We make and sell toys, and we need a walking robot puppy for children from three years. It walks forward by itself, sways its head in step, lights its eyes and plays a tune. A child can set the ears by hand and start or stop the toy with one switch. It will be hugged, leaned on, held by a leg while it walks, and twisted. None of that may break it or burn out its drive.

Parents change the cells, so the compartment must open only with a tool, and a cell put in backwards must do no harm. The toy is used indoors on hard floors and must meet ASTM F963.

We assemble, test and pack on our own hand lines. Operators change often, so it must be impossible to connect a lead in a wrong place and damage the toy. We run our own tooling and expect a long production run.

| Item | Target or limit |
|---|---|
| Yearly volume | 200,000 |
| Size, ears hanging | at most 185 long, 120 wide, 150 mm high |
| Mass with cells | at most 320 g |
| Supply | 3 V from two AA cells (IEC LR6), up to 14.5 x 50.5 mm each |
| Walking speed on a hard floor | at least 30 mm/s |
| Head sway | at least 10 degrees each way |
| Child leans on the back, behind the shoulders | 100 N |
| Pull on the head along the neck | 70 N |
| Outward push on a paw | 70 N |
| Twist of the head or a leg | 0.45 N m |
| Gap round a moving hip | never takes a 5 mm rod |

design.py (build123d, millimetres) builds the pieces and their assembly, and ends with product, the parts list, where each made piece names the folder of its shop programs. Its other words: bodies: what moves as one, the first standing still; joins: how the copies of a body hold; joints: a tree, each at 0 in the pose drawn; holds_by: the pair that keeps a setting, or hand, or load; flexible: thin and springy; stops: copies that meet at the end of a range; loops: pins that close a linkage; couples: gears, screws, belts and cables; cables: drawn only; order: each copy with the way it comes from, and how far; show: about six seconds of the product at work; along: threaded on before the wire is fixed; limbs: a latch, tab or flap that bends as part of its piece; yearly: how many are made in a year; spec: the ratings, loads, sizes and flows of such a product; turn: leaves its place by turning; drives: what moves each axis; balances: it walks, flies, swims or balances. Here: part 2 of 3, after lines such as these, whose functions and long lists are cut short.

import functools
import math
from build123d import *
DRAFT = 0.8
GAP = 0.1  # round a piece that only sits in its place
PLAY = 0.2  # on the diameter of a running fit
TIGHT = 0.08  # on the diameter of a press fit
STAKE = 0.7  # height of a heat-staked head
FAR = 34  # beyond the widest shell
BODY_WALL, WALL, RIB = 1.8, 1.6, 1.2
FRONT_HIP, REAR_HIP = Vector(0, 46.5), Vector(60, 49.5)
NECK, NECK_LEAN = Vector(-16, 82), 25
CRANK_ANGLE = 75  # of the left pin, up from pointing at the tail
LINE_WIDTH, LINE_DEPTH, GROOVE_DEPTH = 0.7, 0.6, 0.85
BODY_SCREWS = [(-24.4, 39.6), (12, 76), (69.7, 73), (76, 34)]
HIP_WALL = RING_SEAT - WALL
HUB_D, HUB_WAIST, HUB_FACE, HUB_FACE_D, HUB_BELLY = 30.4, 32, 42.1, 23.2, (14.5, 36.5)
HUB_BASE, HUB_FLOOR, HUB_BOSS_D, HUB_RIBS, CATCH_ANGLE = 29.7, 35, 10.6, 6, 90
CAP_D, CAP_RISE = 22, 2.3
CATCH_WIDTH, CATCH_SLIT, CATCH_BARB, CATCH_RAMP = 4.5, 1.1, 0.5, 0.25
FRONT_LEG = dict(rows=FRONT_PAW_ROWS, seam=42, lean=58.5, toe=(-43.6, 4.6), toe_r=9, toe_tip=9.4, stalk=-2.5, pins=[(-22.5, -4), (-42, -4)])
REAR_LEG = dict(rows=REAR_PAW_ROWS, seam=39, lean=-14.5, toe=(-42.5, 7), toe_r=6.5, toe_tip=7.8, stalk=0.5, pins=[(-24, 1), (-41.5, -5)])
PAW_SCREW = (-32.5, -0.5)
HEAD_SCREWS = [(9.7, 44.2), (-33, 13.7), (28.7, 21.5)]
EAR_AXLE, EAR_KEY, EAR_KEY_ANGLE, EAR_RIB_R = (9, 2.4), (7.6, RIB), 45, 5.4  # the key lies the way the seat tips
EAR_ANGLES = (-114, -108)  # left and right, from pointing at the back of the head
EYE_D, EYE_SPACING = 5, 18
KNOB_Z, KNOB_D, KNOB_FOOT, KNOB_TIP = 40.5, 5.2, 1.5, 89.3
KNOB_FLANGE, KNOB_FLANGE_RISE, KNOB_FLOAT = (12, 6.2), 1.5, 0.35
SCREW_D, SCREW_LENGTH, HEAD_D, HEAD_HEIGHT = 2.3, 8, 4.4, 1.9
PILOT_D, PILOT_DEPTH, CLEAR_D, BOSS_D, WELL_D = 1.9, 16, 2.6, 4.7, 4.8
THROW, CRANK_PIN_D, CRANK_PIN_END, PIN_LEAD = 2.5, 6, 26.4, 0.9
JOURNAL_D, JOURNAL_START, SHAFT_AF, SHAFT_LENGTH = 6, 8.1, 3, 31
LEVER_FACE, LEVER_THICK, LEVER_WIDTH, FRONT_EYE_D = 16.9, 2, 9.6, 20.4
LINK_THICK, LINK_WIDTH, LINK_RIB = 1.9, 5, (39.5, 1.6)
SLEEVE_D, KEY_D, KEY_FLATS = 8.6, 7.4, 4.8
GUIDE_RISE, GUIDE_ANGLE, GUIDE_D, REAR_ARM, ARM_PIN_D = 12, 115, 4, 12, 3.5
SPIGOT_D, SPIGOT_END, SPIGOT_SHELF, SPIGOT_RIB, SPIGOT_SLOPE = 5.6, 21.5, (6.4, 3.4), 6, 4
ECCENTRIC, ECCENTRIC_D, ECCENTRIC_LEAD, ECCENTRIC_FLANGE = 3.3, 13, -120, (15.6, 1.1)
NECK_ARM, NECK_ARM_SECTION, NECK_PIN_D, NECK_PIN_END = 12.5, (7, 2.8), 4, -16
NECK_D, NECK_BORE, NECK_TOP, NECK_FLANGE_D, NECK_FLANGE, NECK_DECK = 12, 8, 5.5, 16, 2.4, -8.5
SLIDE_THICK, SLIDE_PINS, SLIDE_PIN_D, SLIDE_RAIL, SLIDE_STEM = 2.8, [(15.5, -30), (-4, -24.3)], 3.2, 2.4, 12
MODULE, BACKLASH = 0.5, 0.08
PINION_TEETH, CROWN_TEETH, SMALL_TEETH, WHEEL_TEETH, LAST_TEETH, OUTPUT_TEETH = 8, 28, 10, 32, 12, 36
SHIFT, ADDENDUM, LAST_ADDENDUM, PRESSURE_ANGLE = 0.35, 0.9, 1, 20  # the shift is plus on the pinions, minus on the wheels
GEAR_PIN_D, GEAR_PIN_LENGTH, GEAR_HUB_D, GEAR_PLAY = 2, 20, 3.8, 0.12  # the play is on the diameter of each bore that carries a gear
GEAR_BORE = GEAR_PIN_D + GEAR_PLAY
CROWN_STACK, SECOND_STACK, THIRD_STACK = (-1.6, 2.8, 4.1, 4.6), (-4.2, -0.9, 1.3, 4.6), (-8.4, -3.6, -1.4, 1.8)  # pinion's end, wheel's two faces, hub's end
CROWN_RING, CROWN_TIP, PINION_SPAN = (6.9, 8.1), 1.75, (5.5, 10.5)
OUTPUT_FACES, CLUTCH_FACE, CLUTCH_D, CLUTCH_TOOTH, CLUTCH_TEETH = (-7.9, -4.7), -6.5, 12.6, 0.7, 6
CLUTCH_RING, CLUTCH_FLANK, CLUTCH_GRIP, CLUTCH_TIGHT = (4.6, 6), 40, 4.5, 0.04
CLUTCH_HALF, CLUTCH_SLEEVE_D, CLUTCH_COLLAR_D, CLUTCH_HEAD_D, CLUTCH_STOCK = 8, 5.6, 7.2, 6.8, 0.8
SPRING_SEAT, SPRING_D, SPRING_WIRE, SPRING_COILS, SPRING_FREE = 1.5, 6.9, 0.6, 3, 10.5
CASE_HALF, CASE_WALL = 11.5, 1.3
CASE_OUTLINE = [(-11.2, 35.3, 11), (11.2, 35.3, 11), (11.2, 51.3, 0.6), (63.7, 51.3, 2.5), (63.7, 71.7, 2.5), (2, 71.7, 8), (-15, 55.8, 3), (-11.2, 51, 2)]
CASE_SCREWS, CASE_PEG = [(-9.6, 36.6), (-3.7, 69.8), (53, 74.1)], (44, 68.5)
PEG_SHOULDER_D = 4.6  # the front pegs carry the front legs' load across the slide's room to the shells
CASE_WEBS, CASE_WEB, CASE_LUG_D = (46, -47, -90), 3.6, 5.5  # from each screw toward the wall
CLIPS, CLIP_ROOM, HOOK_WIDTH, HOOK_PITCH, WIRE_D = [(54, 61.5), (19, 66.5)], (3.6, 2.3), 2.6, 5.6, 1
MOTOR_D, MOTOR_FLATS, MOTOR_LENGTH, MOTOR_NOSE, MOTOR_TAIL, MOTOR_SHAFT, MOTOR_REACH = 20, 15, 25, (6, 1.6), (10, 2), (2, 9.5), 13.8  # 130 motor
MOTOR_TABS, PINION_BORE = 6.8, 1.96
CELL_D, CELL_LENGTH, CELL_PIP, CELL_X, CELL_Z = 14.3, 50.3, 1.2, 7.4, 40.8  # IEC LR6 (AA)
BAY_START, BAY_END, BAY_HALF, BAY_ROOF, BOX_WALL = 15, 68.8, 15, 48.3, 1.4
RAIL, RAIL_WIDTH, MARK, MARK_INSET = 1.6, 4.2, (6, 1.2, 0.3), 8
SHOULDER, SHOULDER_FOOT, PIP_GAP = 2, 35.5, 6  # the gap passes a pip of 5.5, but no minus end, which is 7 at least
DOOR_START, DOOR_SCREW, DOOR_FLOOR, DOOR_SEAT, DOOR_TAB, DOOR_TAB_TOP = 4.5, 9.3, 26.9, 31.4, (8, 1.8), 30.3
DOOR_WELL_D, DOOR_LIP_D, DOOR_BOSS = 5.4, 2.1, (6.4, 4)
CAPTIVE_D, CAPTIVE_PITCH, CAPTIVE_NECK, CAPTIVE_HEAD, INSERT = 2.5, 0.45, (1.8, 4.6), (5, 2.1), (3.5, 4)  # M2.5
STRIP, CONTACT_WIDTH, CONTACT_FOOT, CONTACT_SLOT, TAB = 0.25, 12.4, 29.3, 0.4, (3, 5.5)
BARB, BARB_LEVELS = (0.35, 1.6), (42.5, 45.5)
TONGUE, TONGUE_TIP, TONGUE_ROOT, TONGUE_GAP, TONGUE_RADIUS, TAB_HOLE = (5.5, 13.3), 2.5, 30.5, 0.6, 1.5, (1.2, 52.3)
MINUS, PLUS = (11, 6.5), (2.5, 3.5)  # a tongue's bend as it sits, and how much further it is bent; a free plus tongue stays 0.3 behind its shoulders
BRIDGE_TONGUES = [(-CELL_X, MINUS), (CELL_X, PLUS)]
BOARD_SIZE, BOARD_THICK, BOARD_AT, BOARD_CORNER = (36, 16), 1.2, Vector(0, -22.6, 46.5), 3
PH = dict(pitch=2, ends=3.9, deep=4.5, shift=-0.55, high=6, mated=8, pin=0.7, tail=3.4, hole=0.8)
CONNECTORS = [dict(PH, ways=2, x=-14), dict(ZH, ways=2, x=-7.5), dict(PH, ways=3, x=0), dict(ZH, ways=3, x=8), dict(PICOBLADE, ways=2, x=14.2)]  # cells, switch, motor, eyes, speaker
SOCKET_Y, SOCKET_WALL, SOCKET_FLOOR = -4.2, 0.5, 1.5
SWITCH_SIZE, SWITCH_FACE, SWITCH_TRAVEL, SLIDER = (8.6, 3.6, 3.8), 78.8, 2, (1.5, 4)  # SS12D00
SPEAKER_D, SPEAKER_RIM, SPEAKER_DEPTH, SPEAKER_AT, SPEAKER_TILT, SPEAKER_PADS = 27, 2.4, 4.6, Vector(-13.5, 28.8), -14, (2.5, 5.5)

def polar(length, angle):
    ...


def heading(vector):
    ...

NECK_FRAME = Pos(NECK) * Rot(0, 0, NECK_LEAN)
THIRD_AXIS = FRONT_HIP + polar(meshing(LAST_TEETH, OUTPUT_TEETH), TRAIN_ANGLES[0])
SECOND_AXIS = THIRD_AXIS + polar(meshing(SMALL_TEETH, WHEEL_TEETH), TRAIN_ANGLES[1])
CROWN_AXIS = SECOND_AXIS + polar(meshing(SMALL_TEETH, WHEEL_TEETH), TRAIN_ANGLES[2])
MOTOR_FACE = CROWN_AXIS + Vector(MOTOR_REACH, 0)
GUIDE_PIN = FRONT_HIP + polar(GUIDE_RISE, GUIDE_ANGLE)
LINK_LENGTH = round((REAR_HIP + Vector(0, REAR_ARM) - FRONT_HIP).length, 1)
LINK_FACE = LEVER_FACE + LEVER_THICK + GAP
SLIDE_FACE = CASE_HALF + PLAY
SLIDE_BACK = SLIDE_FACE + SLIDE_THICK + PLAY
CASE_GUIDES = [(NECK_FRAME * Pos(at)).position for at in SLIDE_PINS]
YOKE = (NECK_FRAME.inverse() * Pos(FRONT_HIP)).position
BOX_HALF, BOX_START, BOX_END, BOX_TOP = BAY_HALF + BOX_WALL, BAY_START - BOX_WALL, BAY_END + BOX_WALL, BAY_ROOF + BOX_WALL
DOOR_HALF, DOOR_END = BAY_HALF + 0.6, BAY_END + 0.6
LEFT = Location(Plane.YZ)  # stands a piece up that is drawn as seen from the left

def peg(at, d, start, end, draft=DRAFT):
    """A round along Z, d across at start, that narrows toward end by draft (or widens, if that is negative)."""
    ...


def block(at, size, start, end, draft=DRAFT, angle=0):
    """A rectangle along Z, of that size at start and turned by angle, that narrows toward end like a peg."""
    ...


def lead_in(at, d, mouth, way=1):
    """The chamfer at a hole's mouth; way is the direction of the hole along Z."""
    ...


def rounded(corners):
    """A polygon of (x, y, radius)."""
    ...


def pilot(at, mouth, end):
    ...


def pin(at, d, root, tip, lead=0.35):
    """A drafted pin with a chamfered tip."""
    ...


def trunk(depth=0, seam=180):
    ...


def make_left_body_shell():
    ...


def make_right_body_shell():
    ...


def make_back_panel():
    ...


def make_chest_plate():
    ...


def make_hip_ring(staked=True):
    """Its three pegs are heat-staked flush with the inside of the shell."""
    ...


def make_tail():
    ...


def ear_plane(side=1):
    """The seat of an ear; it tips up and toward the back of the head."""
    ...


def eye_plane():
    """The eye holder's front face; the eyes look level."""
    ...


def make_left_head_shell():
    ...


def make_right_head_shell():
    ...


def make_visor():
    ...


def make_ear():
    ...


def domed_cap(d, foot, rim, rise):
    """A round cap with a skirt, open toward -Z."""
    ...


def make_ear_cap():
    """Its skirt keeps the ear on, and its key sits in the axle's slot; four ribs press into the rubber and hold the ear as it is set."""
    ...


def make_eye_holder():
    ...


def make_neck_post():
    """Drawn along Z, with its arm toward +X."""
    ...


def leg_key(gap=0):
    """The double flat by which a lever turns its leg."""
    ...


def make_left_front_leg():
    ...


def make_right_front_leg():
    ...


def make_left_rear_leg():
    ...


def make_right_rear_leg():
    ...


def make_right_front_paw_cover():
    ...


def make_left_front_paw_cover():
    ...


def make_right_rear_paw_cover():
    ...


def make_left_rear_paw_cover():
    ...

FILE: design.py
def catch_slits():
    return [block((x * CAP_D / 2, y * (CATCH_WIDTH + CATCH_SLIT) / 2), (5, CATCH_SLIT), HUB_FLOOR + WALL, HUB_FACE - 1) for x in (1, -1) for y in (1, -1)]


def make_hub_cap():
    """Two tongues of its skirt reach through the hub's floor and catch under it; a blade pries their ramps free."""
    r, foot, catch = CAP_D / 2, HUB_FLOOR + WALL, HUB_FLOOR - 0.05
    with BuildPart() as cap:
        with BuildSketch(Plane.XZ):
            Polygon((r - RIB, foot), (r - RIB + 0.05, catch - 1.9), (r - 0.25, catch - 1.9), (r + CATCH_BARB, catch - 0.6), (r + CATCH_BARB, catch - CATCH_RAMP), (r, catch), (r, foot), align=None)
        revolve(axis=Axis.Z)
        add(block((0, 0), (2 * CAP_D, CATCH_WIDTH), foot, catch - 3), mode=Mode.INTERSECT)
        add(domed_cap(CAP_D, foot, HUB_FACE + 0.3, CAP_RISE))
        add(catch_slits(), mode=Mode.SUBTRACT)
    return cap.part


# ---------------------------------------------------------------- cranks, levers and links

def hexagon(across_flats, start, end, taper=0):
    with BuildPart() as bar:
        with BuildSketch(Plane.XY.offset(start)):
            RegularPolygon(across_flats / 2, 6, major_radius=False)
        extrude(amount=end - start, taper=taper)
    return bar.part


def make_crankshaft():
    return hexagon(SHAFT_AF, -SHAFT_LENGTH / 2, SHAFT_LENGTH / 2)


def make_crank():
    """Journal, the neck's eccentric with the flange that keeps the slide on, and the leg's pin, which lies toward +X."""
    throw, eccentric, cheek = (THROW, 0), polar(ECCENTRIC, ECCENTRIC_LEAD), SLIDE_BACK + ECCENTRIC_FLANGE[1]
    with BuildPart() as crank:
        add([peg((0, 0), JOURNAL_D, SLIDE_FACE, JOURNAL_START, 0), peg(eccentric, ECCENTRIC_D, SLIDE_FACE, SLIDE_BACK, 0), peg(eccentric, ECCENTRIC_FLANGE[0], SLIDE_BACK, cheek, 0),
             peg((0, 0), JOURNAL_D, cheek, LEVER_FACE - GAP), peg(throw, CRANK_PIN_D + 2.4, SLIDE_BACK, LEVER_FACE - GAP, 0), pin(throw, CRANK_PIN_D, LEVER_FACE - GAP, CRANK_PIN_END, PIN_LEAD),
             peg(throw, CRANK_PIN_D + 0.6, LEVER_FACE - GAP, LEVER_FACE + 0.4, 45)])
        add([hexagon(SHAFT_AF - TIGHT, 0, SHAFT_LENGTH / 2 + 0.2), lead_in((0, 0), SHAFT_AF + 0.2, JOURNAL_START), peg(throw, 2.2, CRANK_PIN_END + 1, LEVER_FACE)], mode=Mode.SUBTRACT)
    return crank.part


def hip_lever(plate):
    """A lever's plate with the sleeve and the key that carry a leg; Y is up the lever."""
    with BuildPart() as lever:
        extrude(Pos(0, 0, LEVER_FACE) * plate, LEVER_THICK)
        add([pin((0, 0), SLEEVE_D, LEVER_FACE + LEVER_THICK, HUB_BASE - GAP), leg_key()])
        chamfer(lever.faces().sort_by(Axis.Z)[-1].edges(), 0.3)
        add([peg((0, 0), CRANK_PIN_D + PLAY, LEVER_FACE, CRANK_PIN_END + 0.4), lead_in((0, 0), CRANK_PIN_D + PLAY, LEVER_FACE), *pilot((0, 0), HUB_FLOOR, CRANK_PIN_END)], mode=Mode.SUBTRACT)
    return lever.part


def lever_plate(length, eye_d):
    with BuildSketch() as plate:
        Circle(eye_d / 2)
        with Locations((0, length / 2)):
            SlotCenterToCenter(length, LEVER_WIDTH, rotation=90)
    return plate.sketch


def make_front_lever():
    """It rides on the crank pin, and its slot on the shell's guide pin, so that the paw both swings and lifts. Its wide eye backs the link's."""
    with BuildSketch() as plate:
        add(lever_plate(GUIDE_RISE + THROW, FRONT_EYE_D))
        with Locations((0, GUIDE_RISE)):
            SlotCenterToCenter(2 * (THROW + PLAY), GUIDE_D + PLAY, rotation=90, mode=Mode.SUBTRACT)
    return hip_lever(plate.sketch)


def make_rear_lever():
    top = HIP_WALL - GAP
    with BuildPart() as lever:
        add(hip_lever(lever_plate(REAR_ARM, SLEEVE_D + 2.8)))
        add([peg((0, 0), SLEEVE_D + 2.2, LEVER_FACE + 1, top, 0) - peg((0, 0), SLEEVE_D - 1, LEVER_FACE, FAR, 0),
             pin((0, REAR_ARM), ARM_PIN_D, LEVER_FACE + LEVER_THICK, top)])
    return lever.part


def make_link():
    """Its front eye bears on the shell's wall: with the leg's skirt it takes a sideways push off the crank. Notches clear the guide pin, and a rib stops it from buckling."""
    notch = GUIDE_ANGLE - heading(REAR_HIP + Vector(0, REAR_ARM) - FRONT_HIP)
    with BuildPart() as link:
        with BuildSketch():
            with Locations((LINK_LENGTH / 2, 0)):
                Rectangle(LINK_LENGTH, LINK_WIDTH)
            for x, eye_d, pin_d in ((0, FRONT_EYE_D, SLEEVE_D), (LINK_LENGTH, ARM_PIN_D + 3.6, ARM_PIN_D)):
                with Locations((x, 0)):
                    Circle(eye_d / 2)
                    Circle((pin_d + PLAY) / 2, mode=Mode.SUBTRACT)
            with Locations(polar(GUIDE_RISE, notch), polar(GUIDE_RISE, -notch)):
                Circle(GUIDE_D / 2 + THROW + 0.8, mode=Mode.SUBTRACT)
        extrude(amount=LINK_THICK)
        add(block((LINK_LENGTH / 2, 0), LINK_RIB, 0, -LINK_THICK))
    return link.part


def make_neck_slide():
    """A Scotch yoke: its loop rides on the eccentric, and its notch swings the neck post's pin."""
    loop, stroke, stem = ECCENTRIC_D + PLAY, 2 * (ECCENTRIC + PLAY), SLIDE_STEM / 2
    top, guides = NECK_DECK - NECK_ARM_SECTION[1] - 0.6, (PEG_SHOULDER_D, SLIDE_PIN_D)
    rear_rail, rail = (d / 2 + SLIDE_RAIL + GAP for d in guides)
    (rear_x, rear_y), (front_x, front_y) = SLIDE_PINS
    rear, front = rear_x + stroke / 2 + rear_rail, front_x - stroke / 2 - rail
    with BuildPart() as slide:
        with BuildSketch():
            add(rounded([(-stem, top, 1), (-stem, front_y + rail, 1.5), (front, front_y + rail, 3.5), (front, front_y - rail, 3), (YOKE.X - loop / 2 - 1, front_y - rail, 0),
                         (YOKE.X - loop / 2 - 1, YOKE.Y, 0), (YOKE.X + loop / 2 + 1, YOKE.Y, 0), (rear_x - stroke / 2, rear_y - rear_rail, 2), (rear, rear_y - rear_rail, 4), (rear, rear_y + rear_rail, 4),
                         (stem, rear_y + rear_rail + 2, 3), (stem, top, 1)]))
            with Locations(YOKE):
                SlotCenterToCenter(stroke, loop + 2 * SLIDE_RAIL, rotation=90)
                SlotCenterToCenter(stroke, loop, rotation=90, mode=Mode.SUBTRACT)
            for at, d in zip(SLIDE_PINS, guides):
                with Locations(at):
                    SlotCenterToCenter(stroke, d + PLAY, mode=Mode.SUBTRACT)
            with Locations((0, top)):
                RectangleRounded(NECK_PIN_D + PLAY, 2 * (top - NECK_PIN_END + 0.6), 0.8, mode=Mode.SUBTRACT)
        extrude(amount=SLIDE_THICK)
    return slide.part


# ---------------------------------------------------------------- gearbox

def tooth_angle(teeth, shift, radius):
    """Half the angle that an involute tooth takes up at that radius."""
    pressure = math.radians(PRESSURE_ANGLE)
    roll = math.acos(min(1, MODULE * teeth / 2 * math.cos(pressure) / radius))
    return math.degrees((math.pi / 2 + 2 * shift * math.tan(pressure) - BACKLASH / MODULE / 2) / teeth + math.tan(pressure) - pressure - math.tan(roll) + roll)


def spur(teeth, shift, start, end, addendum=ADDENDUM):
    """A spur gear along Z, with a tooth on +X."""
    pitch = MODULE * teeth / 2
    root, tip = pitch - MODULE * (1.2 - shift), pitch + MODULE * (addendum + shift)
    foot = max(root, pitch * math.cos(math.radians(PRESSURE_ANGLE)))
    rising, falling = ([polar(r, side * tooth_angle(teeth, shift, r)) for r in (foot, (foot + tip) / 2, tip)] for side in (-1, 1))
    with BuildSketch() as tooth:
        with BuildLine():
            ThreePointArc(*rising)
            Line(rising[-1], falling[-1])
            ThreePointArc(*falling)
            Polyline(falling[0], falling[0] * 0.7, rising[0] * 0.7, rising[0])
        make_face()
    with BuildPart() as gear:
        with BuildSketch(Plane.XY.offset(start)):
            Circle(root)
            with PolarLocations(0, teeth):
                add(tooth.sketch)
        extrude(amount=end - start)
    return gear.part


def crown_tooth(back):
    """A tooth of the crown wheel: at each radius it is the rack that the motor's pinion meets there."""
    with BuildPart() as tooth:
        for radius in CROWN_RING:
            level = radius * PINION_TEETH / CROWN_TEETH
            slope = math.tan(math.acos(MODULE * PINION_TEETH / 2 * math.cos(math.radians(PRESSURE_ANGLE)) / level))
            half = math.pi * radius / CROWN_TEETH - level * math.radians(tooth_angle(PINION_TEETH, SHIFT, level)) - BACKLASH / 2
            with BuildSketch(Plane.YZ.offset(radius)):
                Polygon(*[(side * (half + slope * (z - level)), z) for side, z in ((-1, CROWN_TIP), (1, CROWN_TIP), (1, back), (-1, back))], align=None)
        loft(ruled=True)
    return tooth.part


def running_bore(start, end):
    return [peg((0, 0), GEAR_BORE, start - 1, end + 1, 0), peg((0, 0), GEAR_PIN_D + 0.7, start - 0.1, start + 0.3, 45)]


def make_crown_gear():
    start, face, back, end = CROWN_STACK
    tooth = crown_tooth(face)
    with BuildPart() as gear:
        add([spur(SMALL_TEETH, SHIFT, start, face), peg((0, 0), 2 * CROWN_RING[1] + 0.2, face, back, 0), peg((0, 0), GEAR_HUB_D, back, end, 0)])
        with PolarLocations(0, CROWN_TEETH):
            add(tooth)
        add(running_bore(start, end), mode=Mode.SUBTRACT)
    return gear.part


def cluster(stack, pinion_teeth, addendum=ADDENDUM):
    start, face, back, end = stack
    with BuildPart() as gear:
        add([spur(pinion_teeth, SHIFT, start, face, addendum), spur(WHEEL_TEETH, -SHIFT, face, back), peg((0, 0), GEAR_HUB_D, back, end, 0)])
        add(running_bore(start, end), mode=Mode.SUBTRACT)
    return gear.part


def make_second_gear():
    """Its slim hub reaches past the crown wheel's rim, where the case's boss would have no room."""
    return cluster(SECOND_STACK, SMALL_TEETH)


def make_third_gear():
    return cluster(THIRD_STACK, LAST_TEETH, LAST_ADDENDUM)


def make_motor_pinion():
    """Drawn on the motor's shaft, from the can's face."""
    start, end = (MOTOR_REACH - reach for reach in PINION_SPAN[::-1])
    with BuildPart() as pinion:
        add(spur(PINION_TEETH, SHIFT, start, end))
        add([peg((0, 0), PINION_BORE, start - 1, end + 1, 0), peg((0, 0), MOTOR_SHAFT[0] + 0.6, start - 0.1, start + 0.3, 45)], mode=Mode.SUBTRACT)
    return pinion.part


def clutch_teeth(gap=0):
    """A ring of greased teeth, which ride out of their grooves when a child holds a leg."""
    lean, (start, end) = CLUTCH_TOOTH / math.tan(math.radians(CLUTCH_FLANK)), CLUTCH_RING
    with BuildPart() as tooth:
        with BuildSketch(Plane.YZ.offset(start - 5 * gap)):
            with Locations((0, CLUTCH_FACE - 0.2)):
                Trapezoid(1 + 2 * (lean + gap), CLUTCH_TOOTH + 0.2 + gap, CLUTCH_FLANK, align=(Align.CENTER, Align.MIN))
        extrude(amount=end - start + 10 * gap)
    return [Rot(0, 0, 360 * k / CLUTCH_TEETH) * tooth.part for k in range(CLUTCH_TEETH)]


def make_output_gear():
    with BuildPart() as gear:
        add(spur(OUTPUT_TEETH, -SHIFT, *OUTPUT_FACES, LAST_ADDENDUM))
        add([peg((0, 0), CLUTCH_D + 0.4, -FAR, CLUTCH_FACE, 0), peg((0, 0), CLUTCH_SLEEVE_D + GEAR_PLAY, -FAR, 0, 0), *clutch_teeth(0.04)], mode=Mode.SUBTRACT)
    return gear.part


def make_clutch_hub(staked=True):
    """It grips the shaft under the gear. Its end is heat-staked over the collar, so that the clutch holds its own spring."""
    head = peg((0, 0), CLUTCH_HEAD_D, CLUTCH_HALF - STAKE, CLUTCH_HALF, 0)
    with BuildPart() as hub:
        add([peg((0, 0), CLUTCH_D, -CLUTCH_HALF, CLUTCH_FACE, 0), peg((0, 0), CLUTCH_SLEEVE_D, CLUTCH_FACE, CLUTCH_HALF + (0 if staked else CLUTCH_STOCK)), *clutch_teeth()])
        if staked:
            add(head)
        add([hexagon(SHAFT_AF - CLUTCH_TIGHT, -CLUTCH_HALF, 0), hexagon(SHAFT_AF + 0.04, CLUTCH_GRIP - CLUTCH_HALF, CLUTCH_HALF + 1, -0.55)], mode=Mode.SUBTRACT)
    return hub.part


def make_clutch_spring():
    with BuildPart() as spring:
        with BuildSketch():
            Circle(SPRING_D / 2)
            Circle(SPRING_D / 2 - SPRING_WIRE, mode=Mode.SUBTRACT)
        extrude(amount=SPRING_SEAT - OUTPUT_FACES[1])
    return spring.part


def make_clutch_collar():
    """The spring's seat."""
    with BuildPart() as collar:
        add(peg((0, 0), CLUTCH_COLLAR_D, CLUTCH_HALF - STAKE, SPRING_SEAT, 0))
        add(peg((0, 0), CLUTCH_SLEEVE_D + GAP, CLUTCH_FACE, CLUTCH_HALF), mode=Mode.SUBTRACT)
    return collar.part


def motor_frame():
    """The motor's front face; its shaft points at the crown wheel, and its flats lie above and below."""
    return Plane(MOTOR_FACE, x_dir=(0, 0, 1), z_dir=(-1, 0, 0)).location


def case_form(depth):
    outline = rounded(CASE_OUTLINE).wire()
    with BuildPart() as form:
        extrude(Face(outline.offset_2d(-depth) if depth else outline), CASE_HALF - depth, dir=(0, 0, 1))
        draft(form.faces().sort_by(Axis.Z)[1:-1], Plane.XY, DRAFT)
    return form.part


def case_lug(at, angle, height):
    """A screw's lug, which runs into the case's wall at its full width."""
    with BuildPart() as ear:
        with BuildSketch():
            Circle(CASE_LUG_D / 2)
            Rectangle(CASE_WEB, CASE_LUG_D, align=(Align.MIN, Align.CENTER))
        extrude(amount=height, taper=DRAFT)
    return Pos(at) * Rot(0, 0, angle) * ear.part


def hook_windows():
    """The room for the leads under each hook; it runs on through the case's floor, so that the core can form it."""
    wide, deep = CLIP_ROOM
    return [block((y + way * HOOK_PITCH / 2, z), (HOOK_WIDTH + 0.4, wide), CASE_HALF + deep, CASE_HALF - CASE_WALL - 0.5, -DRAFT) for y, z in CLIPS for way in (1, -1)]

def hooks():
    """Each clip is two hooks that open opposite ways: the leads snake in, and can't lift out."""
    wide, deep = CLIP_ROOM
    return [block((y + way * HOOK_PITCH / 2, z + way * (RIB / 2 + 0.3)), (HOOK_WIDTH, wide + RIB - 0.2), CASE_HALF - 0.5, CASE_HALF + deep + RIB) for y, z in CLIPS for way in (1, -1)]


def spigot_room():
    """What lies open under the spigot, down to the seam."""
    return block((REAR_HIP.X, BOX_TOP + PLAY - SPIGOT_D / 2), (SPIGOT_SHELF[0], SPIGOT_D), LEVER_FACE - GAP - PLAY, -1, -SPIGOT_SLOPE)


def lever_spigot():
    """It carries the right rear lever until the shell, its bearing, goes on; a ribbed bracket holds it out over the battery box."""
    top, shelf = LEVER_FACE - GAP, Vector(REAR_HIP.X, REAR_HIP.Y + SPIGOT_SHELF[1] / 2)
    with BuildPart() as spigot:
        add([block(shelf, SPIGOT_SHELF, 0, top), block(shelf + Vector(0, SPIGOT_RIB / 2), (RIB + 0.2, SPIGOT_RIB), CASE_HALF - 0.5, top)])
        add([spigot_room(), case_form(CASE_WALL)], mode=Mode.SUBTRACT)
        add(pin(REAR_HIP, SPIGOT_D, top - PLAY, SPIGOT_END, 0.6))
        add(peg(REAR_HIP, SPIGOT_D - 3, SPIGOT_END + 1, top + 1), mode=Mode.SUBTRACT)
    return spigot.part


def gear_case(side):
    """A half of the gearbox, drawn as a left one."""
    floor = CASE_HALF - CASE_WALL
    gears = [(CROWN_AXIS, CROWN_STACK), (SECOND_AXIS, SECOND_STACK), (THIRD_AXIS, THIRD_STACK)]
    hub_ends = [(axis, (stack[-1] if side > 0 else -stack[0]) + 0.15) for axis, stack in gears]
    motor_end, middle = MOTOR_FACE.X + MOTOR_LENGTH, MOTOR_FACE.Y
    with BuildPart() as case:
        add(case_form(0))
        add(case_form(CASE_WALL), mode=Mode.SUBTRACT)
        add([peg(axis, 4.4, start, floor + 0.5, -DRAFT) for axis, start in hub_ends])
        add(peg(FRONT_HIP, JOURNAL_D + 3, CLUTCH_HALF + PLAY, floor + 0.5, 0))
        # the motor's bulkhead and the ribs at its flats
        add(block((MOTOR_FACE.X - CASE_WALL / 2 - PLAY, middle), (CASE_WALL, MOTOR_D - 1), floor + 0.2, 0))
        add([block((motor_end - 12, middle + way * (MOTOR_FLATS / 2 + 1.1)), (RIB, 2.1), floor + 0.2, 0) for way in (1, -1)])
        add([motor_frame() * peg((0, 0), MOTOR_NOSE[0] + GAP, -1, 3, 0), motor_frame() * peg((0, 0), MOTOR_TAIL[0] + GAP, -MOTOR_LENGTH + 1, -MOTOR_LENGTH - 3, 0),
             block((motor_end + 1, middle), (4, 3), -1, MOTOR_TABS + 1.4)], mode=Mode.SUBTRACT)
        add([case_lug(at, angle, SCREW_LENGTH - 1 if side > 0 else WALL) for at, angle in zip(CASE_SCREWS, CASE_WEBS)])
        add([pin(CASE_PEG, SLIDE_PIN_D, floor + 0.5, CASE_HALF + 3.5), pin(CASE_GUIDES[0], SLIDE_PIN_D, floor + 0.5, SLIDE_BACK + 3.5)])
        if side > 0:
            add([pin(CASE_GUIDES[0], PEG_SHOULDER_D, CASE_HALF - 0.5, SLIDE_BACK - GAP), pin(CASE_GUIDES[1], SLIDE_PIN_D, floor + 0.5, SLIDE_BACK + 0.8)])
            add([tool for at in CASE_SCREWS for tool in pilot(at, 0, SCREW_LENGTH)], mode=Mode.SUBTRACT)
        else:
            add(peg(CASE_GUIDES[0], PEG_SHOULDER_D, CASE_HALF - 0.5, SLIDE_BACK - GAP))
            add([*hooks(), lever_spigot()])
            add(hook_windows(), mode=Mode.SUBTRACT)
            add([tool for at in CASE_SCREWS for tool in (peg(at, CLEAR_D, -1, WALL + 1, 0), peg(at, HEAD_D + PLAY, WALL, FAR, -DRAFT))], mode=Mode.SUBTRACT)
        add([peg(FRONT_HIP, JOURNAL_D + GEAR_PLAY, 0, FAR, 0), lead_in(FRONT_HIP, JOURNAL_D + PLAY, CASE_HALF, -1),
             *[tool for axis, start in hub_ends for tool in (peg(axis, GEAR_PIN_D, GEAR_PIN_LENGTH / 2 + GAP, 0, -DRAFT), lead_in(axis, GEAR_PIN_D, start))]], mode=Mode.SUBTRACT)
    return case.part


def make_left_gear_case():
    return gear_case(1)


def make_right_gear_case():
    return mirror(gear_case(-1), Plane.XY)


# ---------------------------------------------------------------- battery box, drawn as it stands

def belly(depth):
    return LEFT * trunk(depth, 90)


def make_battery_box():
    middle, low, boss = (0, (BAY_START + BAY_END) / 2), 20, (0, DOOR_SCREW)
    ends = ((BAY_START, 1), (BAY_END, -1))
    plus_ends, minus_ends = ([(-pole * way * CELL_X, y, way) for y, way in ends] for pole in (1, -1))
    shoulder = BAY_HALF + 0.5 - CELL_X - PIP_GAP / 2
    with BuildPart() as box:
        add(block(middle, (2 * BOX_HALF, BOX_END - BOX_START), low, BOX_TOP, 0.55))
        add(block(middle, (2 * BAY_HALF - 0.4, BAY_END - BAY_START), BAY_ROOF, low - 1, -0.55), mode=Mode.SUBTRACT)
        # rails that hold the contacts and stop a cell before its tongue yields; shoulders at each plus end, which keep a reversed cell off; a ridge between the cells
        add([block((x, y + way * (RAIL - 0.6) / 2), (wide, RAIL + 0.6), BAY_ROOF + 0.5, foot, 0.55) for y, way in ends
             for x, wide, foot in ((-BAY_HALF + 0.9, 2.8, CONTACT_FOOT + 1), (BAY_HALF - 0.9, 2.8, CONTACT_FOOT + 1), (0, RAIL_WIDTH, SHOULDER_FOOT if way > 0 else CONTACT_FOOT + 1))])
        add([block((x + side * (PIP_GAP + shoulder) / 2, y + way * (SHOULDER - 0.6) / 2), (shoulder, SHOULDER + 0.6), BAY_ROOF + 0.5, SHOULDER_FOOT, 0.55) for x, y, way in plus_ends for side in (1, -1)])
        add(block(middle, (RIB, 40), BAY_ROOF + 0.5, BAY_ROOF - 3))
        # the signs of the poles, sunk in the roof
        add([block((x, y + way * MARK_INSET), MARK[:2], BAY_ROOF - 0.1, BAY_ROOF + MARK[2], DRAFT, angle)
             for places, angles in ((plus_ends, (0, 90)), (minus_ends, (0,))) for x, y, way in places for angle in angles], mode=Mode.SUBTRACT)
        add([block((x, y + way * CONTACT_SLOT / 2), (wide + GAP, CONTACT_SLOT), BAY_ROOF, low, -0.55)
             for x, y, way, wide in ((0, *ends[0], CONTACT_WIDTH + 2 * CELL_X), (CELL_X, *ends[1], CONTACT_WIDTH), (-CELL_X, *ends[1], CONTACT_WIDTH))], mode=Mode.SUBTRACT)
        add([block((x, BAY_END - 0.5), (TAB[0] + 0.3, 1), BAY_ROOF - 1, BOX_TOP + 1, 0) for x in (CELL_X, -CELL_X)], mode=Mode.SUBTRACT)
        # the door's boss on its web and buttress, and the notch for the door's tab; ribs that carry the gearbox
        add(block((0, (DOOR_SCREW + BAY_START) / 2 + 0.3), (1.6, BAY_START - DOOR_SCREW - 2), DOOR_SEAT + GAP, DOOR_SEAT + DOOR_BOSS[1] - 0.2))
        add(belly(BODY_WALL + 0.05), mode=Mode.INTERSECT)
        add(block((0, BOX_START - 0.3), (3, 2.6), DOOR_SEAT + GAP, BOX_TOP))
        add(peg(boss, DOOR_BOSS[0], DOOR_SEAT, DOOR_SEAT + DOOR_BOSS[1]))
        add([block((0, y), (2 * CASE_HALF - 3, RIB), BOX_TOP - 0.5, CASE_OUTLINE[3][1] - GAP) for y, _ in CLIPS])
        add([peg(boss, INSERT[0], DOOR_SEAT - 1, BOX_TOP, 0), block((0, BAY_END + 1), (DOOR_TAB[0] + 1.6, 4), low, DOOR_TAB_TOP + GAP)], mode=Mode.SUBTRACT)
    return box.part


def make_battery_door():
    """The screw is driven once through the narrow lip, and then stays: its neck slides there, and its thread draws back into the boss."""
    middle, boss = (DOOR_START + DOOR_END) / 2, (0, DOOR_SCREW)
    with BuildPart() as fittings:
        add([peg(boss, DOOR_WELL_D + 2 * RIB + 0.2, 20, DOOR_FLOOR + RIB), peg(boss, DOOR_BOSS[0] - 0.6, DOOR_FLOOR, DOOR_SEAT),
             *[block((0, y), (2 * CELL_X + 6, RIB), CELL_Z - CELL_D / 2 - 0.15, 20, -DRAFT) for y in (BAY_START + 7, BAY_END - 12)],
             block((0, DOOR_END - 1.5), (DOOR_TAB[0] + 0.6, 2.8), 20, DOOR_TAB_TOP)])
        add(belly(GROOVE_DEPTH), mode=Mode.INTERSECT)
    with BuildPart() as tab:
        add(block((0, DOOR_END + DOOR_TAB[1] / 2 - 1), (DOOR_TAB[0], DOOR_TAB[1] + 2), 20, DOOR_TAB_TOP))
        add(belly(BODY_WALL + 0.05), mode=Mode.INTERSECT)
    with BuildPart() as door:
        add(belly(0))
        add(block((0, middle), (2 * DOOR_HALF - 0.5, DOOR_END - DOOR_START - 0.4), 15, 36, -DRAFT), mode=Mode.INTERSECT)
        add(belly(BODY_WALL), mode=Mode.SUBTRACT)
        add([fittings.part, tab.part])
        add([peg(boss, DOOR_LIP_D, 20, FAR, 0), peg(boss, DOOR_WELL_D, DOOR_FLOOR, 20, -DRAFT), peg(boss, CAPTIVE_D + 0.4, DOOR_FLOOR + RIB, FAR, -DRAFT)], mode=Mode.SUBTRACT)
    return door.part


def contact_outline(xs):
    """Barbs on both edges bite into the slot; a strip for one cell has a solder tab."""
    half, top = CONTACT_WIDTH / 2 + max(xs), BAY_ROOF + TAB[1]
    barbs = [(half + out, level + up, 0) for level in BARB_LEVELS for out, up in ((0, 0), (BARB[0], 0.2), (0, BARB[1]))]
    side = [(half, CONTACT_FOOT, 0.5), *barbs, (half, BAY_ROOF, 0.5), *([(TAB[0] / 2, BAY_ROOF, 0.15), (TAB[0] / 2, top, 0.8)] if len(xs) == 1 else [])]
    return side + [(-x, y, radius) for x, y, radius in side[::-1]]


def tongue_outline(x, gap=0):
    """A tongue in the flat, or its window; it tapers, so that it bends evenly along its length."""
    root, tip, end = TONGUE[0] / 2 + gap, TONGUE_TIP / 2 + gap, TONGUE_ROOT + TONGUE[1] + gap
    return [(x + root, TONGUE_ROOT), (x + tip, end), (x - tip, end), (x - root, TONGUE_ROOT)]


def tongue(x, angle):
    with BuildPart() as leaf:
        with BuildSketch(Plane.YZ.offset(x)):
            with BuildLine():
                bend = JernArc((TONGUE_ROOT, STRIP / 2), (1, 0), TONGUE_RADIUS + STRIP / 2, angle)
                PolarLine(bend @ 1, TONGUE[1] - bend.length, angle)
            trace(line_width=STRIP)
        extrude(amount=TONGUE[0] / 2, both=True)
        with BuildSketch():
            Polygon(*tongue_outline(x), align=None)
        extrude(amount=TONGUE[1], mode=Mode.INTERSECT)
    return leaf.part


def contact(tongues):
    """A strip with a sprung tongue for each (place, pole); Y is up, and the cells lie toward +Z."""
    with BuildPart() as strip:
        with BuildSketch():
            add(rounded(contact_outline([x for x, _ in tongues])))
            with Locations((0, TAB_HOLE[1])):
                Circle(TAB_HOLE[0] / 2, mode=Mode.SUBTRACT)
            for x, _ in tongues:
                Polygon(*tongue_outline(x, TONGUE_GAP), align=None, mode=Mode.SUBTRACT)
        extrude(amount=STRIP)
        add([tongue(x, angle) for x, (angle, _) in tongues])
    return strip.part


def make_cell_contact():
    return contact([(0, MINUS)])


def make_plus_contact():
    return contact([(0, PLUS)])


def make_bridge_contact():
    return contact(BRIDGE_TONGUES)


# ---------------------------------------------------------------- board and switch knob

def pin_row(kind):
    """A connector's pins, along X from its middle."""
    return [(k - (kind["ways"] - 1) / 2) * kind["pitch"] for k in range(kind["ways"])]


def make_board():
    with BuildPart() as board:
        with BuildSketch():
            RectangleRounded(*BOARD_SIZE, BOARD_CORNER)
            for kind in CONNECTORS:
                with Locations([(kind["x"] + x, SOCKET_Y) for x in pin_row(kind)]):
                    Circle(kind["hole"] / 2, mode=Mode.SUBTRACT)
        extrude(amount=BOARD_THICK)
    return board.part


def make_switch_knob():
    """Drawn along Z, from the switch's face."""
    foot, length = KNOB_FOOT, KNOB_TIP - SWITCH_FACE
    with BuildPart() as flange:  # wider and higher than the slot, it follows the wall and keeps the knob on its stem
        add(block((0, -KNOB_FLANGE_RISE), KNOB_FLANGE, foot, length))
        add(SWITCH.inverse() * belly(BODY_WALL + KNOB_FLOAT), mode=Mode.INTERSECT)
    with BuildPart() as knob:
        add(peg((0, 0), KNOB_D, foot, length))
        fillet(knob.edges().sort_by(Axis.Z)[-1], KNOB_D / 2 - 0.5)
        add(flange.part)
        add([block((0, 0), (SLIDER[0] + 0.06, SLIDER[0] + 0.06), 0, SLIDER[1], 0), peg((0, 0), 1.3, 1, length - 2.5, 0), lead_in((0, 0), SLIDER[0] + 0.4, foot)], mode=Mode.SUBTRACT)
    return knob.part


# ---------------------------------------------------------------- bought parts

def make_screw():
    with BuildPart() as screw:
        with BuildSketch(Plane.XZ):
            Polygon((0, -SCREW_LENGTH), (0.25, -SCREW_LENGTH), (SCREW_D / 2, 1.85 - SCREW_LENGTH), (SCREW_D / 2, 0), (HEAD_D / 2, 0), (HEAD_D / 2, 1.1), (1.45, HEAD_HEIGHT), (0, HEAD_HEIGHT), align=None)
        revolve(axis=Axis.Z)
        add([block((0, 0), (2.4, 0.5), HEAD_HEIGHT + 0.1, 0.9, 0, angle) for angle in (0, 90)], mode=Mode.SUBTRACT)
    return screw.part


def make_door_screw():
    (neck_d, neck), (head_d, head), r = CAPTIVE_NECK, CAPTIVE_HEAD, CAPTIVE_D / 2
    with BuildPart() as screw:
        with BuildSketch(Plane.XZ):
            Polygon((0, -SCREW_LENGTH), (r - 0.3, -SCREW_LENGTH), (r, 0.3 - SCREW_LENGTH), (r, -neck), (neck_d / 2, -neck), (neck_d / 2, 0), (head_d / 2, 0), (head_d / 2, 0.9), (1.45, head), (0, head), align=None)
        revolve(axis=Axis.Z)
        add([block((0, 0), (2.6, 0.5), head + 0.1, 0.9, 0, angle) for angle in (0, 90)], mode=Mode.SUBTRACT)
    return screw.part


def make_insert():
    with BuildPart() as insert:
        Cylinder(INSERT[0] / 2, INSERT[1], align=(Align.CENTER, Align.CENTER, Align.MAX))
        Hole(CAPTIVE_D / 2)
    return insert.part


def make_gear_pin():
    with BuildPart() as dowel:
        Cylinder(GEAR_PIN_D / 2, GEAR_PIN_LENGTH, align=(Align.CENTER, Align.CENTER, Align.MIN))
        chamfer(dowel.edges().filter_by(GeomType.CIRCLE), 0.2)
    return dowel.part


def make_cell():
    with BuildPart() as cell:
        Cylinder(CELL_D / 2, CELL_LENGTH - CELL_PIP, align=(Align.CENTER, Align.CENTER, Align.MIN))
        chamfer(cell.edges().filter_by(GeomType.CIRCLE), 0.45)
        add(peg((0, 0), 5.1, CELL_LENGTH - 2, CELL_LENGTH, 0))
    return cell.part


def make_motor_can():
    with BuildPart() as can:
        with BuildSketch():
            Circle(MOTOR_D / 2)
            Rectangle(MOTOR_D, MOTOR_FLATS, mode=Mode.INTERSECT)
        extrude(amount=-MOTOR_LENGTH)
        add([peg((0, 0), MOTOR_NOSE[0], 0, MOTOR_NOSE[1], 0), peg((0, 0), MOTOR_TAIL[0], -MOTOR_LENGTH, -MOTOR_LENGTH - MOTOR_TAIL[1], 0),
             *[block((x, 0), (0.4, 2), -MOTOR_LENGTH, -MOTOR_LENGTH - 4.5, 0) for x in (MOTOR_TABS, -MOTOR_TABS)]])
        add([peg((0, 0), MOTOR_SHAFT[0] + 0.06, -MOTOR_LENGTH - 1, 3, 0), peg((0, 0), 13.4, -2, 4 - MOTOR_LENGTH, 0)], mode=Mode.SUBTRACT)
    return can.part


def make_motor_rotor():
    with BuildPart() as rotor:
        add([peg((0, 0), MOTOR_SHAFT[0], -MOTOR_LENGTH - 0.8, MOTOR_SHAFT[1], 0), peg((0, 0), 12.8, -2.1, 4.1 - MOTOR_LENGTH, 0)])
    return rotor.part


def make_switch_case():
    """Drawn from its face, with the slider toward +Z."""
    wide, deep, high = SWITCH_SIZE
    with BuildPart() as case:
        add([block((0, 0), (wide, high), 0, -deep, 0), *[block((x, 0), (0.5, 0.3), -deep, -deep - 3, 0) for x in (-2, 0, 2)]])
        add([block((0, 0), (SLIDER[0] + SWITCH_TRAVEL + 0.06, SLIDER[0] + GAP), 1, -1, 0), block((0, 0), (wide - 1, high - 1), -0.4, -2, 0)], mode=Mode.SUBTRACT)
    return case.part


def make_switch_slider():
    with BuildPart() as slider:
        add([block((0, 0), (SLIDER[0], SLIDER[0]), -1, SLIDER[1], 0), block((0, 0), (5, SWITCH_SIZE[2] - 1.1), -0.45, -1.95, 0)])
    return slider.part


def make_eye_lamp():
    with BuildPart() as lamp:
        add([peg((0, 0), EYE_D + 0.8, 0, 1, 0), peg((0, 0), EYE_D, 1, 8.6, 0)])
        fillet(lamp.edges().sort_by(Axis.Z)[-1], EYE_D / 2 - 0.1)
        add([block((x, 0), (0.5, 0.5), 0, -4, 0) for x in (-1.25, 1.25)])
    return lamp.part


def make_speaker():
    """It sounds toward -Z."""
    r = SPEAKER_D / 2
    with BuildPart() as speaker:
        with BuildSketch(Plane.XZ):
            Polygon((0, 0.6), (4.5, 1.6), (r - 1.5, 0.5), (r - 1.5, 0), (r, 0), (r, SPEAKER_RIM), (6, SPEAKER_RIM), (5.5, SPEAKER_DEPTH), (0, SPEAKER_DEPTH), align=None)
        revolve(axis=Axis.Z)
        add([block((x, -8), (2, 2.5), SPEAKER_RIM, SPEAKER_RIM + 0.5, 0) for x in SPEAKER_PADS])
    return speaker.part


def connector_plan(kind):
    """A socket's middle, its outer and inner size, and the width and outer face of the key."""
    span = kind["pitch"] * (kind["ways"] - 1)
    size = (span + kind["ends"], kind["deep"])
    return (0, kind["shift"]), size, [side - 2 * SOCKET_WALL for side in size], span / 2 - GAP, kind["shift"] + kind["deep"] / 2


def make_socket(kind):
    """Top entry; the slot in its wall keys the plug."""
    (middle, size, mouth, key, back), top = connector_plan(kind), kind["high"]
    with BuildPart() as header:
        add(block(middle, size, 0, top, 0))
        add([block(middle, mouth, SOCKET_FLOOR, top + 1, 0), block((0, back - 0.2), (key + PLAY, 1), SOCKET_FLOOR + 1, top + 1, 0)], mode=Mode.SUBTRACT)
        add([peg((x, 0), kind["pin"], -kind["tail"], top - 1, 0) for x in pin_row(kind)])
    return header.part


def make_plug(kind):
    (middle, (wide, deep), nose, key, back), collar = connector_plan(kind), kind["high"] + PLAY
    with BuildPart() as plug:
        add([block(middle, nose, SOCKET_FLOOR, collar, 0), block(middle, (wide - GAP, deep), collar, kind["mated"], 0), block((0, back - 0.3), (key, 0.6), SOCKET_FLOOR + 1 + GAP, collar, 0)])
        add([peg((x, 0), kind["pin"], 1, collar - 1, 0) for x in pin_row(kind)], mode=Mode.SUBTRACT)
    return plug.part


# ---------------------------------------------------------------- the pose, worked out from the crank's angle

def rear_arm_angle(crank_pin):
    """Where the link from a crank pin holds the rear lever."""
    span = crank_pin - REAR_HIP
    return heading(span) % 360 - math.degrees(math.acos((span.length ** 2 + REAR_ARM ** 2 - LINK_LENGTH ** 2) / (2 * span.length * REAR_ARM)))


def in_mesh(angle, teeth, axis, other_teeth, other_axis):
    """The angle of a gear whose teeth fall into those of one that stands at angle."""
    line = heading(other_axis - axis)
    return line + 180 + 180 / other_teeth - (angle - line) * teeth / other_teeth


def turned(at, angle=0):
    return LEFT * Pos(at) * Rot(0, 0, angle)


def spot(place, x=0, y=0, z=0):
    """A point of a placed piece, in the product."""
    return [round(value, 3) for value in (place * Pos(x, y, z)).position]


def way(place, x=0, y=0, z=0):
    return [round(value, 4) for value in (place * Pos(x, y, z)).position - place.position]


SIDES, FLIPS = ("left", "right"), (Location(), Rot(0, 180, 0))
CRANK_PINS = [FRONT_HIP + polar(THROW, CRANK_ANGLE + half_turn) for half_turn in (0, 180)]
ARM_PINS = [REAR_HIP + polar(REAR_ARM, rear_arm_angle(pin)) for pin in CRANK_PINS]
FRONT_LEVERS = [turned(pin, heading(GUIDE_PIN - pin) - 90) for pin in CRANK_PINS]
REAR_LEVERS = [turned(REAR_HIP, heading(pin - REAR_HIP) - 90) for pin in ARM_PINS]
FRONT_LEGS = [lever * Rot(0, 0, 90 - FRONT_LEG["lean"]) for lever in FRONT_LEVERS]
REAR_LEGS = [lever * Rot(0, 0, 90 - REAR_LEG["lean"]) for lever in REAR_LEVERS]
HUBS = [leg * flip for legs in (FRONT_LEGS, REAR_LEGS) for leg, flip in zip(legs, FLIPS)]
LINKS = [turned(pin, heading(arm - pin)) * Rot(roll, 0, 0) * Pos(0, 0, LINK_FACE) for pin, arm, roll in zip(CRANK_PINS, ARM_PINS, (0, 180))]
CRANK = turned(FRONT_HIP, CRANK_ANGLE)
THIRD_ANGLE = in_mesh(CRANK_ANGLE, OUTPUT_TEETH, FRONT_HIP, LAST_TEETH, THIRD_AXIS)
SECOND_ANGLE = in_mesh(THIRD_ANGLE, WHEEL_TEETH, THIRD_AXIS, SMALL_TEETH, SECOND_AXIS)
CROWN_ANGLE = in_mesh(SECOND_ANGLE, WHEEL_TEETH, SECOND_AXIS, SMALL_TEETH, CROWN_AXIS)
MOTOR = LEFT * motor_frame()
ROTOR = MOTOR * Rot(0, 0, (CROWN_ANGLE + 180 / CROWN_TEETH) * CROWN_TEETH / PINION_TEETH)
SLIDE_TRAVEL = ECCENTRIC * math.cos(math.radians(CRANK_ANGLE + ECCENTRIC_LEAD - NECK_LEAN))
SLIDE = LEFT * NECK_FRAME * Pos(SLIDE_TRAVEL, 0, SLIDE_FACE)
HEAD_YAW, HEAD_SWING = (math.degrees(math.asin(travel / NECK_ARM)) for travel in (SLIDE_TRAVEL, ECCENTRIC))
HEAD = LEFT * NECK_FRAME * Rot(0, HEAD_YAW, 0)
POST = HEAD * Plane((0, 0, 0), x_dir=(0, 0, 1), z_dir=(0, 1, 0)).location
EAR_SEATS = [HEAD * ear_plane(side).location for side in (1, -1)]
EYES = HEAD * eye_plane().location
LAMPS = [EYES * Pos(0, side * EYE_SPACING / 2, -WALL - 1) for side in (-1, 1)]
BOARD = Pos(BOARD_AT)
SOCKETS = [BOARD * Pos(kind["x"], SOCKET_Y, BOARD_THICK) for kind in CONNECTORS]
SOCKET_NAMES, PLUG_NAMES = ([part.title(), *(f"{unit} {part}" for unit in ("Switch", "Motor", "Eye", "Speaker"))] for part in ("socket", "plug"))
SWITCH = Plane((0, SWITCH_FACE, KNOB_Z), x_dir=(1, 0, 0), z_dir=(0, 1, 0)).location
SPEAKER = turned(SPEAKER_AT, SPEAKER_TILT) * Plane((0, 0, 0), x_dir=(0, 0, 1), z_dir=(0, 1, 0)).location
CELL_MIDDLE, CELL_SHIFT = (BAY_START + BAY_END) / 2, (BAY_END - BAY_START - CELL_LENGTH) / 2 - SHOULDER + CELL_PIP  # each minus tongue pushes its cell against the shoulders
OUTWARD = Rot(180, 0, 0)  # turns a screw to point along +Z

if __name__ == "__main__":
    screw, gear_pin, ring, cap, ear, ear_cap = make_screw(), make_gear_pin(), make_hip_ring(), make_hub_cap(), make_ear(), make_ear_cap()
    crank, front_lever, rear_lever, link = make_crank(), make_front_lever(), make_rear_lever(), make_link()
    cell, lamp = make_cell(), make_eye_lamp()
    assembly = Compound(children=[
        LEFT * make_left_body_shell(),  # Left body shell-1
        LEFT * make_right_body_shell(),  # Right body shell-1
        LEFT * make_back_panel(),  # Back panel-1
        LEFT * make_chest_plate(),  # Chest plate-1
        LEFT * make_tail(),  # Tail-1
        *[turned(hip) * flip * ring for hip in (FRONT_HIP, REAR_HIP) for flip in FLIPS],  # Hip ring
        *[turned(at) * Pos(0, 0, -WALL) * OUTWARD * screw for at in BODY_SCREWS],  # Body screw
        HEAD * make_left_head_shell(),  # Left head shell-1
        HEAD * make_right_head_shell(),  # Right head shell-1
        HEAD * make_visor(),  # Visor-1
        POST * make_neck_post(),  # Neck post-1
        EYES * make_eye_holder(),  # Eye holder-1
        *[place * lamp for place in LAMPS],  # Eye lamp
        *[seat * Rot(0, 0, side * angle) * ear for seat, side, angle in zip(EAR_SEATS, (1, -1), EAR_ANGLES)],  # Ear
        *[seat * Rot(0, 0, side * EAR_KEY_ANGLE) * ear_cap for seat, side in zip(EAR_SEATS, (1, -1))],  # Ear cap
        *[seat * Pos(0, 0, -WALL) * OUTWARD * screw for seat in EAR_SEATS],  # Ear screw
        *[HEAD * Pos(*at, -WALL) * OUTWARD * screw for at in HEAD_SCREWS],  # Head screw
        FRONT_LEGS[0] * make_left_front_leg(),  # Left front leg-1
        FRONT_LEGS[1] * make_right_front_leg(),  # Right front leg-1
        REAR_LEGS[0] * make_left_rear_leg(),  # Left rear leg-1
        REAR_LEGS[1] * make_right_rear_leg(),  # Right rear leg-1
        FRONT_LEGS[0] * Pos(0, 0, FRONT_LEG["seam"]) * make_left_front_paw_cover(),  # Left front paw cover-1
        FRONT_LEGS[1] * Pos(0, 0, -FRONT_LEG["seam"]) * make_right_front_paw_cover(),  # Right front paw cover-1
        REAR_LEGS[0] * Pos(0, 0, REAR_LEG["seam"]) * make_left_rear_paw_cover(),  # Left rear paw cover-1
        REAR_LEGS[1] * Pos(0, 0, -REAR_LEG["seam"]) * make_right_rear_paw_cover(),  # Right rear paw cover-1
        *[place * Pos(PAW_SCREW) * flip * Pos(0, 0, leg["seam"] - WALL) * OUTWARD * screw for places, leg in ((FRONT_LEGS, FRONT_LEG), (REAR_LEGS, REAR_LEG)) for place, flip in zip(places, FLIPS)],  # Paw screw
        *[hub * Pos(0, 0, HUB_FLOOR + WALL) * screw for hub in HUBS],  # Hub screw
        *[hub * Rot(0, 0, CATCH_ANGLE) * cap for hub in HUBS],  # Hub cap
        *[place * flip * front_lever for place, flip in zip(FRONT_LEVERS, FLIPS)],  # Front lever
        *[place * flip * rear_lever for place, flip in zip(REAR_LEVERS, FLIPS)],  # Rear lever
        *[place * link for place in LINKS],  # Link
        SLIDE * make_neck_slide(),  # Neck slide-1
        *[CRANK * flip * crank for flip in FLIPS],  # Crank
        CRANK * make_crankshaft(),  # Crankshaft-1
        CRANK * make_clutch_hub(),  # Clutch hub-1
        CRANK * make_output_gear(),  # Output gear-1
        CRANK * Pos(0, 0, OUTPUT_FACES[1]) * make_clutch_spring(),  # Clutch spring-1
        CRANK * make_clutch_collar(),  # Clutch collar-1
        turned(THIRD_AXIS, THIRD_ANGLE) * make_third_gear(),  # Third gear-1
        turned(SECOND_AXIS, SECOND_ANGLE) * make_second_gear(),  # Second gear-1
        turned(CROWN_AXIS, CROWN_ANGLE) * make_crown_gear(),  # Crown gear-1

        *[turned(axis) * Pos(0, 0, -GEAR_PIN_LENGTH / 2) * gear_pin for axis in (CROWN_AXIS, SECOND_AXIS, THIRD_AXIS)],  # Gear pin
        ROTOR * make_motor_pinion(),  # Motor pinion-1
        ROTOR * make_motor_rotor(),  # Motor rotor-1
        MOTOR * make_motor_can(),  # Motor can-1
        LEFT * make_left_gear_case(),  # Left gear case-1
        LEFT * make_right_gear_case(),  # Right gear case-1
        *[turned(at) * Pos(0, 0, -WALL) * OUTWARD * screw for at in CASE_SCREWS],  # Case screw
        Location() * make_battery_box(),  # Battery box-1
        Location() * make_battery_door(),  # Battery door-1
        Pos(0, DOOR_SCREW, DOOR_FLOOR) * OUTWARD * make_door_screw(),  # Door screw-1
        Pos(0, DOOR_SCREW, DOOR_SEAT) * OUTWARD * make_insert(),  # Door insert-1
        Pos(-CELL_X, BAY_END, 0) * Rot(90, 0, 0) * make_cell_contact(),  # Cell contact-1
        Pos(CELL_X, BAY_END, 0) * Rot(90, 0, 0) * make_plus_contact(),  # Plus contact-1
        Pos(0, BAY_START, 0) * Rot(0, 0, 180) * Rot(90, 0, 0) * make_bridge_contact(),  # Bridge contact-1
        *[Pos(side * CELL_X, CELL_MIDDLE, CELL_Z) * Rot(-side * 90, 0, 0) * Pos(0, 0, CELL_SHIFT - CELL_LENGTH / 2) * cell for side in (1, -1)],  # Cell
        BOARD * make_board(),  # Board-1
        SOCKETS[0] * make_socket(CONNECTORS[0]),  # Socket-1
        SOCKETS[1] * make_socket(CONNECTORS[1]),  # Switch socket-1
        SOCKETS[2] * make_socket(CONNECTORS[2]),  # Motor socket-1
        SOCKETS[3] * make_socket(CONNECTORS[3]),  # Eye socket-1
        SOCKETS[4] * make_socket(CONNECTORS[4]),  # Speaker socket-1
        SOCKETS[0] * make_plug(CONNECTORS[0]),  # Plug-1
        SOCKETS[1] * make_plug(CONNECTORS[1]),  # Switch plug-1
        SOCKETS[2] * make_plug(CONNECTORS[2]),  # Motor plug-1
        SOCKETS[3] * make_plug(CONNECTORS[3]),  # Eye plug-1
        SOCKETS[4] * make_plug(CONNECTORS[4]),  # Speaker plug-1
        SPEAKER * make_speaker(),  # Speaker-1
        SWITCH * make_switch_case(),  # Switch case-1
        SWITCH * Pos(-SWITCH_TRAVEL / 2, 0, 0) * make_switch_slider(),  # Switch slider-1
        SWITCH * Pos(-SWITCH_TRAVEL / 2, 0, 0) * make_switch_knob(),  # Switch knob-1
    ])


# ---------------------------------------------------------------- product

def moulded(names, material, finish, **more):
    return {name: {"folder": name.lower().replace(" ", "_"), "material": material, "finish": finish, **more} for name in names}


def copies(name, count):
    return [f"{name}-{k + 1}" for k in range(count)]


def put(names, comes_from=None, travel=25):
    names = [names] if isinstance(names, str) else names
    return {"put": names, "from": comes_from, "travel": travel} if comes_from else {"put": names}


def leg_steps(k):
    outward = TO_RIGHT if k % 2 else TO_LEFT
    return [put(f"@{LEGS[k].lower()} leg", outward), put(f"Hub screw-{k + 1}", outward), put(f"Hub cap-{k + 1}", outward)]


def hinge(name, on, moves, place, **more):
    return {"name": name, "type": "hinge", "on": on, "moves": moves, "at": spot(place), "axis": way(place, z=1), **more}


def wire(colour, body, *points):
    """A lead through (point, direction); a third entry names another body that holds it there."""
    return {"d": WIRE_D, "finish": f"{colour} plastic",
            "through": [[other[0] if other else body, [round(value, 2) for value in at], [round(value, 3) for value in Vector(along).normalized()]] for at, along, *other in points]}


def plug_pin(index, pole):
    """Where a lead enters an outer way of a plug, from above."""
    return spot(SOCKETS[index], pole * pin_row(CONNECTORS[index])[-1], 0, CONNECTORS[index]["mated"])


def loom(lane, index, pole):
    """From the gearbox's rear corner through the clips on its right side to a plug; the six leads lie in two layers of three."""
    side, rise, (x, y, z) = -CASE_HALF - (lane // 3 + 0.55) * 1.1 * WIRE_D, (lane % 3 - 1) * 1.1 * WIRE_D, plug_pin(index, pole)
    (rear_y, rear_z), (front_y, front_z) = CLIPS
    return [((side, rear_y + 8.5, rear_z + rise), FORWARD), ((side, rear_y - 8, rear_z + rise), FORWARD), ((side, front_y + 6, front_z + rise), FORWARD), ((side, front_y - 6, front_z + rise), FORWARD),
            ((side, -2, front_z + 1 + rise), FORWARD), ((x, y + 5, PLUG_TOP + 5), (0, -1, -0.15)), ((x, y, z), DOWN)]


def eye_lead(colour, pole):
    """From the board up through the neck post, with a loop of slack in the head, to the left eye."""
    (x, y, z), side = plug_pin(3, pole), pole * 0.8
    in_head = [(spot(HEAD, 0, NECK_TOP, side), way(HEAD, y=1)), (spot(HEAD, 9 - pole, 15, 4 + side), way(HEAD, 1, 0.6, 0.3)), (spot(HEAD, 16 + pole * 1.2, 22, 8 + side), way(HEAD, y=1)),
               (spot(LAMPS[0], pole * 1.25, 0, -4), way(EYES, z=1))]
    return wire(colour, "body", ((x, y, z), UP), ((x - 0.5, y + 4.5, PLUG_TOP + 4.5), (-0.1, 1, 0.1)), ((1.5 + side, y + 12, PLUG_TOP + 6), (-0.15, 1, 0.4)),
                (spot(LEFT * NECK_FRAME, 0, NECK_DECK - 4, side), way(POST, z=1)), *[(*point, "head") for point in in_head])


def speaker_lead(pad, pole):
    """Up behind the middle of the board and forward over it; it turns out to its plug only ahead of the neck slide's stroke."""
    x, y, z = plug_pin(4, pole)
    lane, gap = x - 10, BOARD_AT.Y + BOARD_SIZE[1] / 2 + 1.4
    return wire("yellow", "body", (spot(SPEAKER, pad, -8, SPEAKER_RIM + 0.6), (0, 1, 0.6)), ((lane, gap, BOARD_AT.Z), UP), ((lane + 1, gap - 6.5, z), (0.4, -1, 0.5)),
                ((x - 3, y + 2.6 + pole * 0.5, z + 3.7), (1, -0.75, 0)), ((x, y, z), DOWN))


BLUE, WHITE, NATURAL = "#6cc4ee plastic", "white plastic", "#f1eedf plastic"
TO_LEFT, TO_RIGHT, UP, DOWN, FORWARD, BACK = [1, 0, 0], [-1, 0, 0], [0, 0, 1], [0, 0, -1], [0, -1, 0], [0, 1, 0]
LEGS = ["Left front", "Right front", "Left rear", "Right rear"]
LEVERS = [*copies("Front lever", 2), *copies("Rear lever", 2)]
CONTACTS = ["Cell contact-1", "Plus contact-1", "Bridge contact-1"]
HEADERS, PLUGS = ([f"{name}-1" for name in names] for names in (SOCKET_NAMES, PLUG_NAMES))
PLUG_TOP = BOARD_AT.Z + BOARD_THICK + PH["mated"]  # the leads arch over the tallest plugs
HEAD_RIGHT = way(HEAD, z=-1)
TAB_TIP, SWITCH_LEGS, MOTOR_LEADS = BAY_ROOF + TAB[1] - 1, SWITCH_FACE - SWITCH_SIZE[1] - 1.8, MOTOR_FACE.X + MOTOR_LENGTH + 3.8
HIP_SWING = math.ceil(math.degrees(math.asin(THROW / REAR_ARM))) + 1
REAR_SWINGS = [heading(pin - REAR_HIP) - 90 for pin in ARM_PINS]

product = {
    "name": "Walking robot puppy",
    "yearly": 200000,
    "pieces": {
        **moulded(["Left body shell", "Right body shell", "Left head shell", "Right head shell", "Battery door", "Battery box", "Neck post",
                   *[f"{leg} {part}" for leg in LEGS for part in ("leg", "paw cover")]], "ABS", WHITE),
        **moulded(["Chest plate", "Hub cap", "Ear cap", "Switch knob"], "ABS", BLUE),
        **moulded(["Hip ring"], "ABS", BLUE, set=True),
        **moulded(["Back panel", "Eye holder", "Left gear case", "Right gear case"], "ABS", "black plastic"),
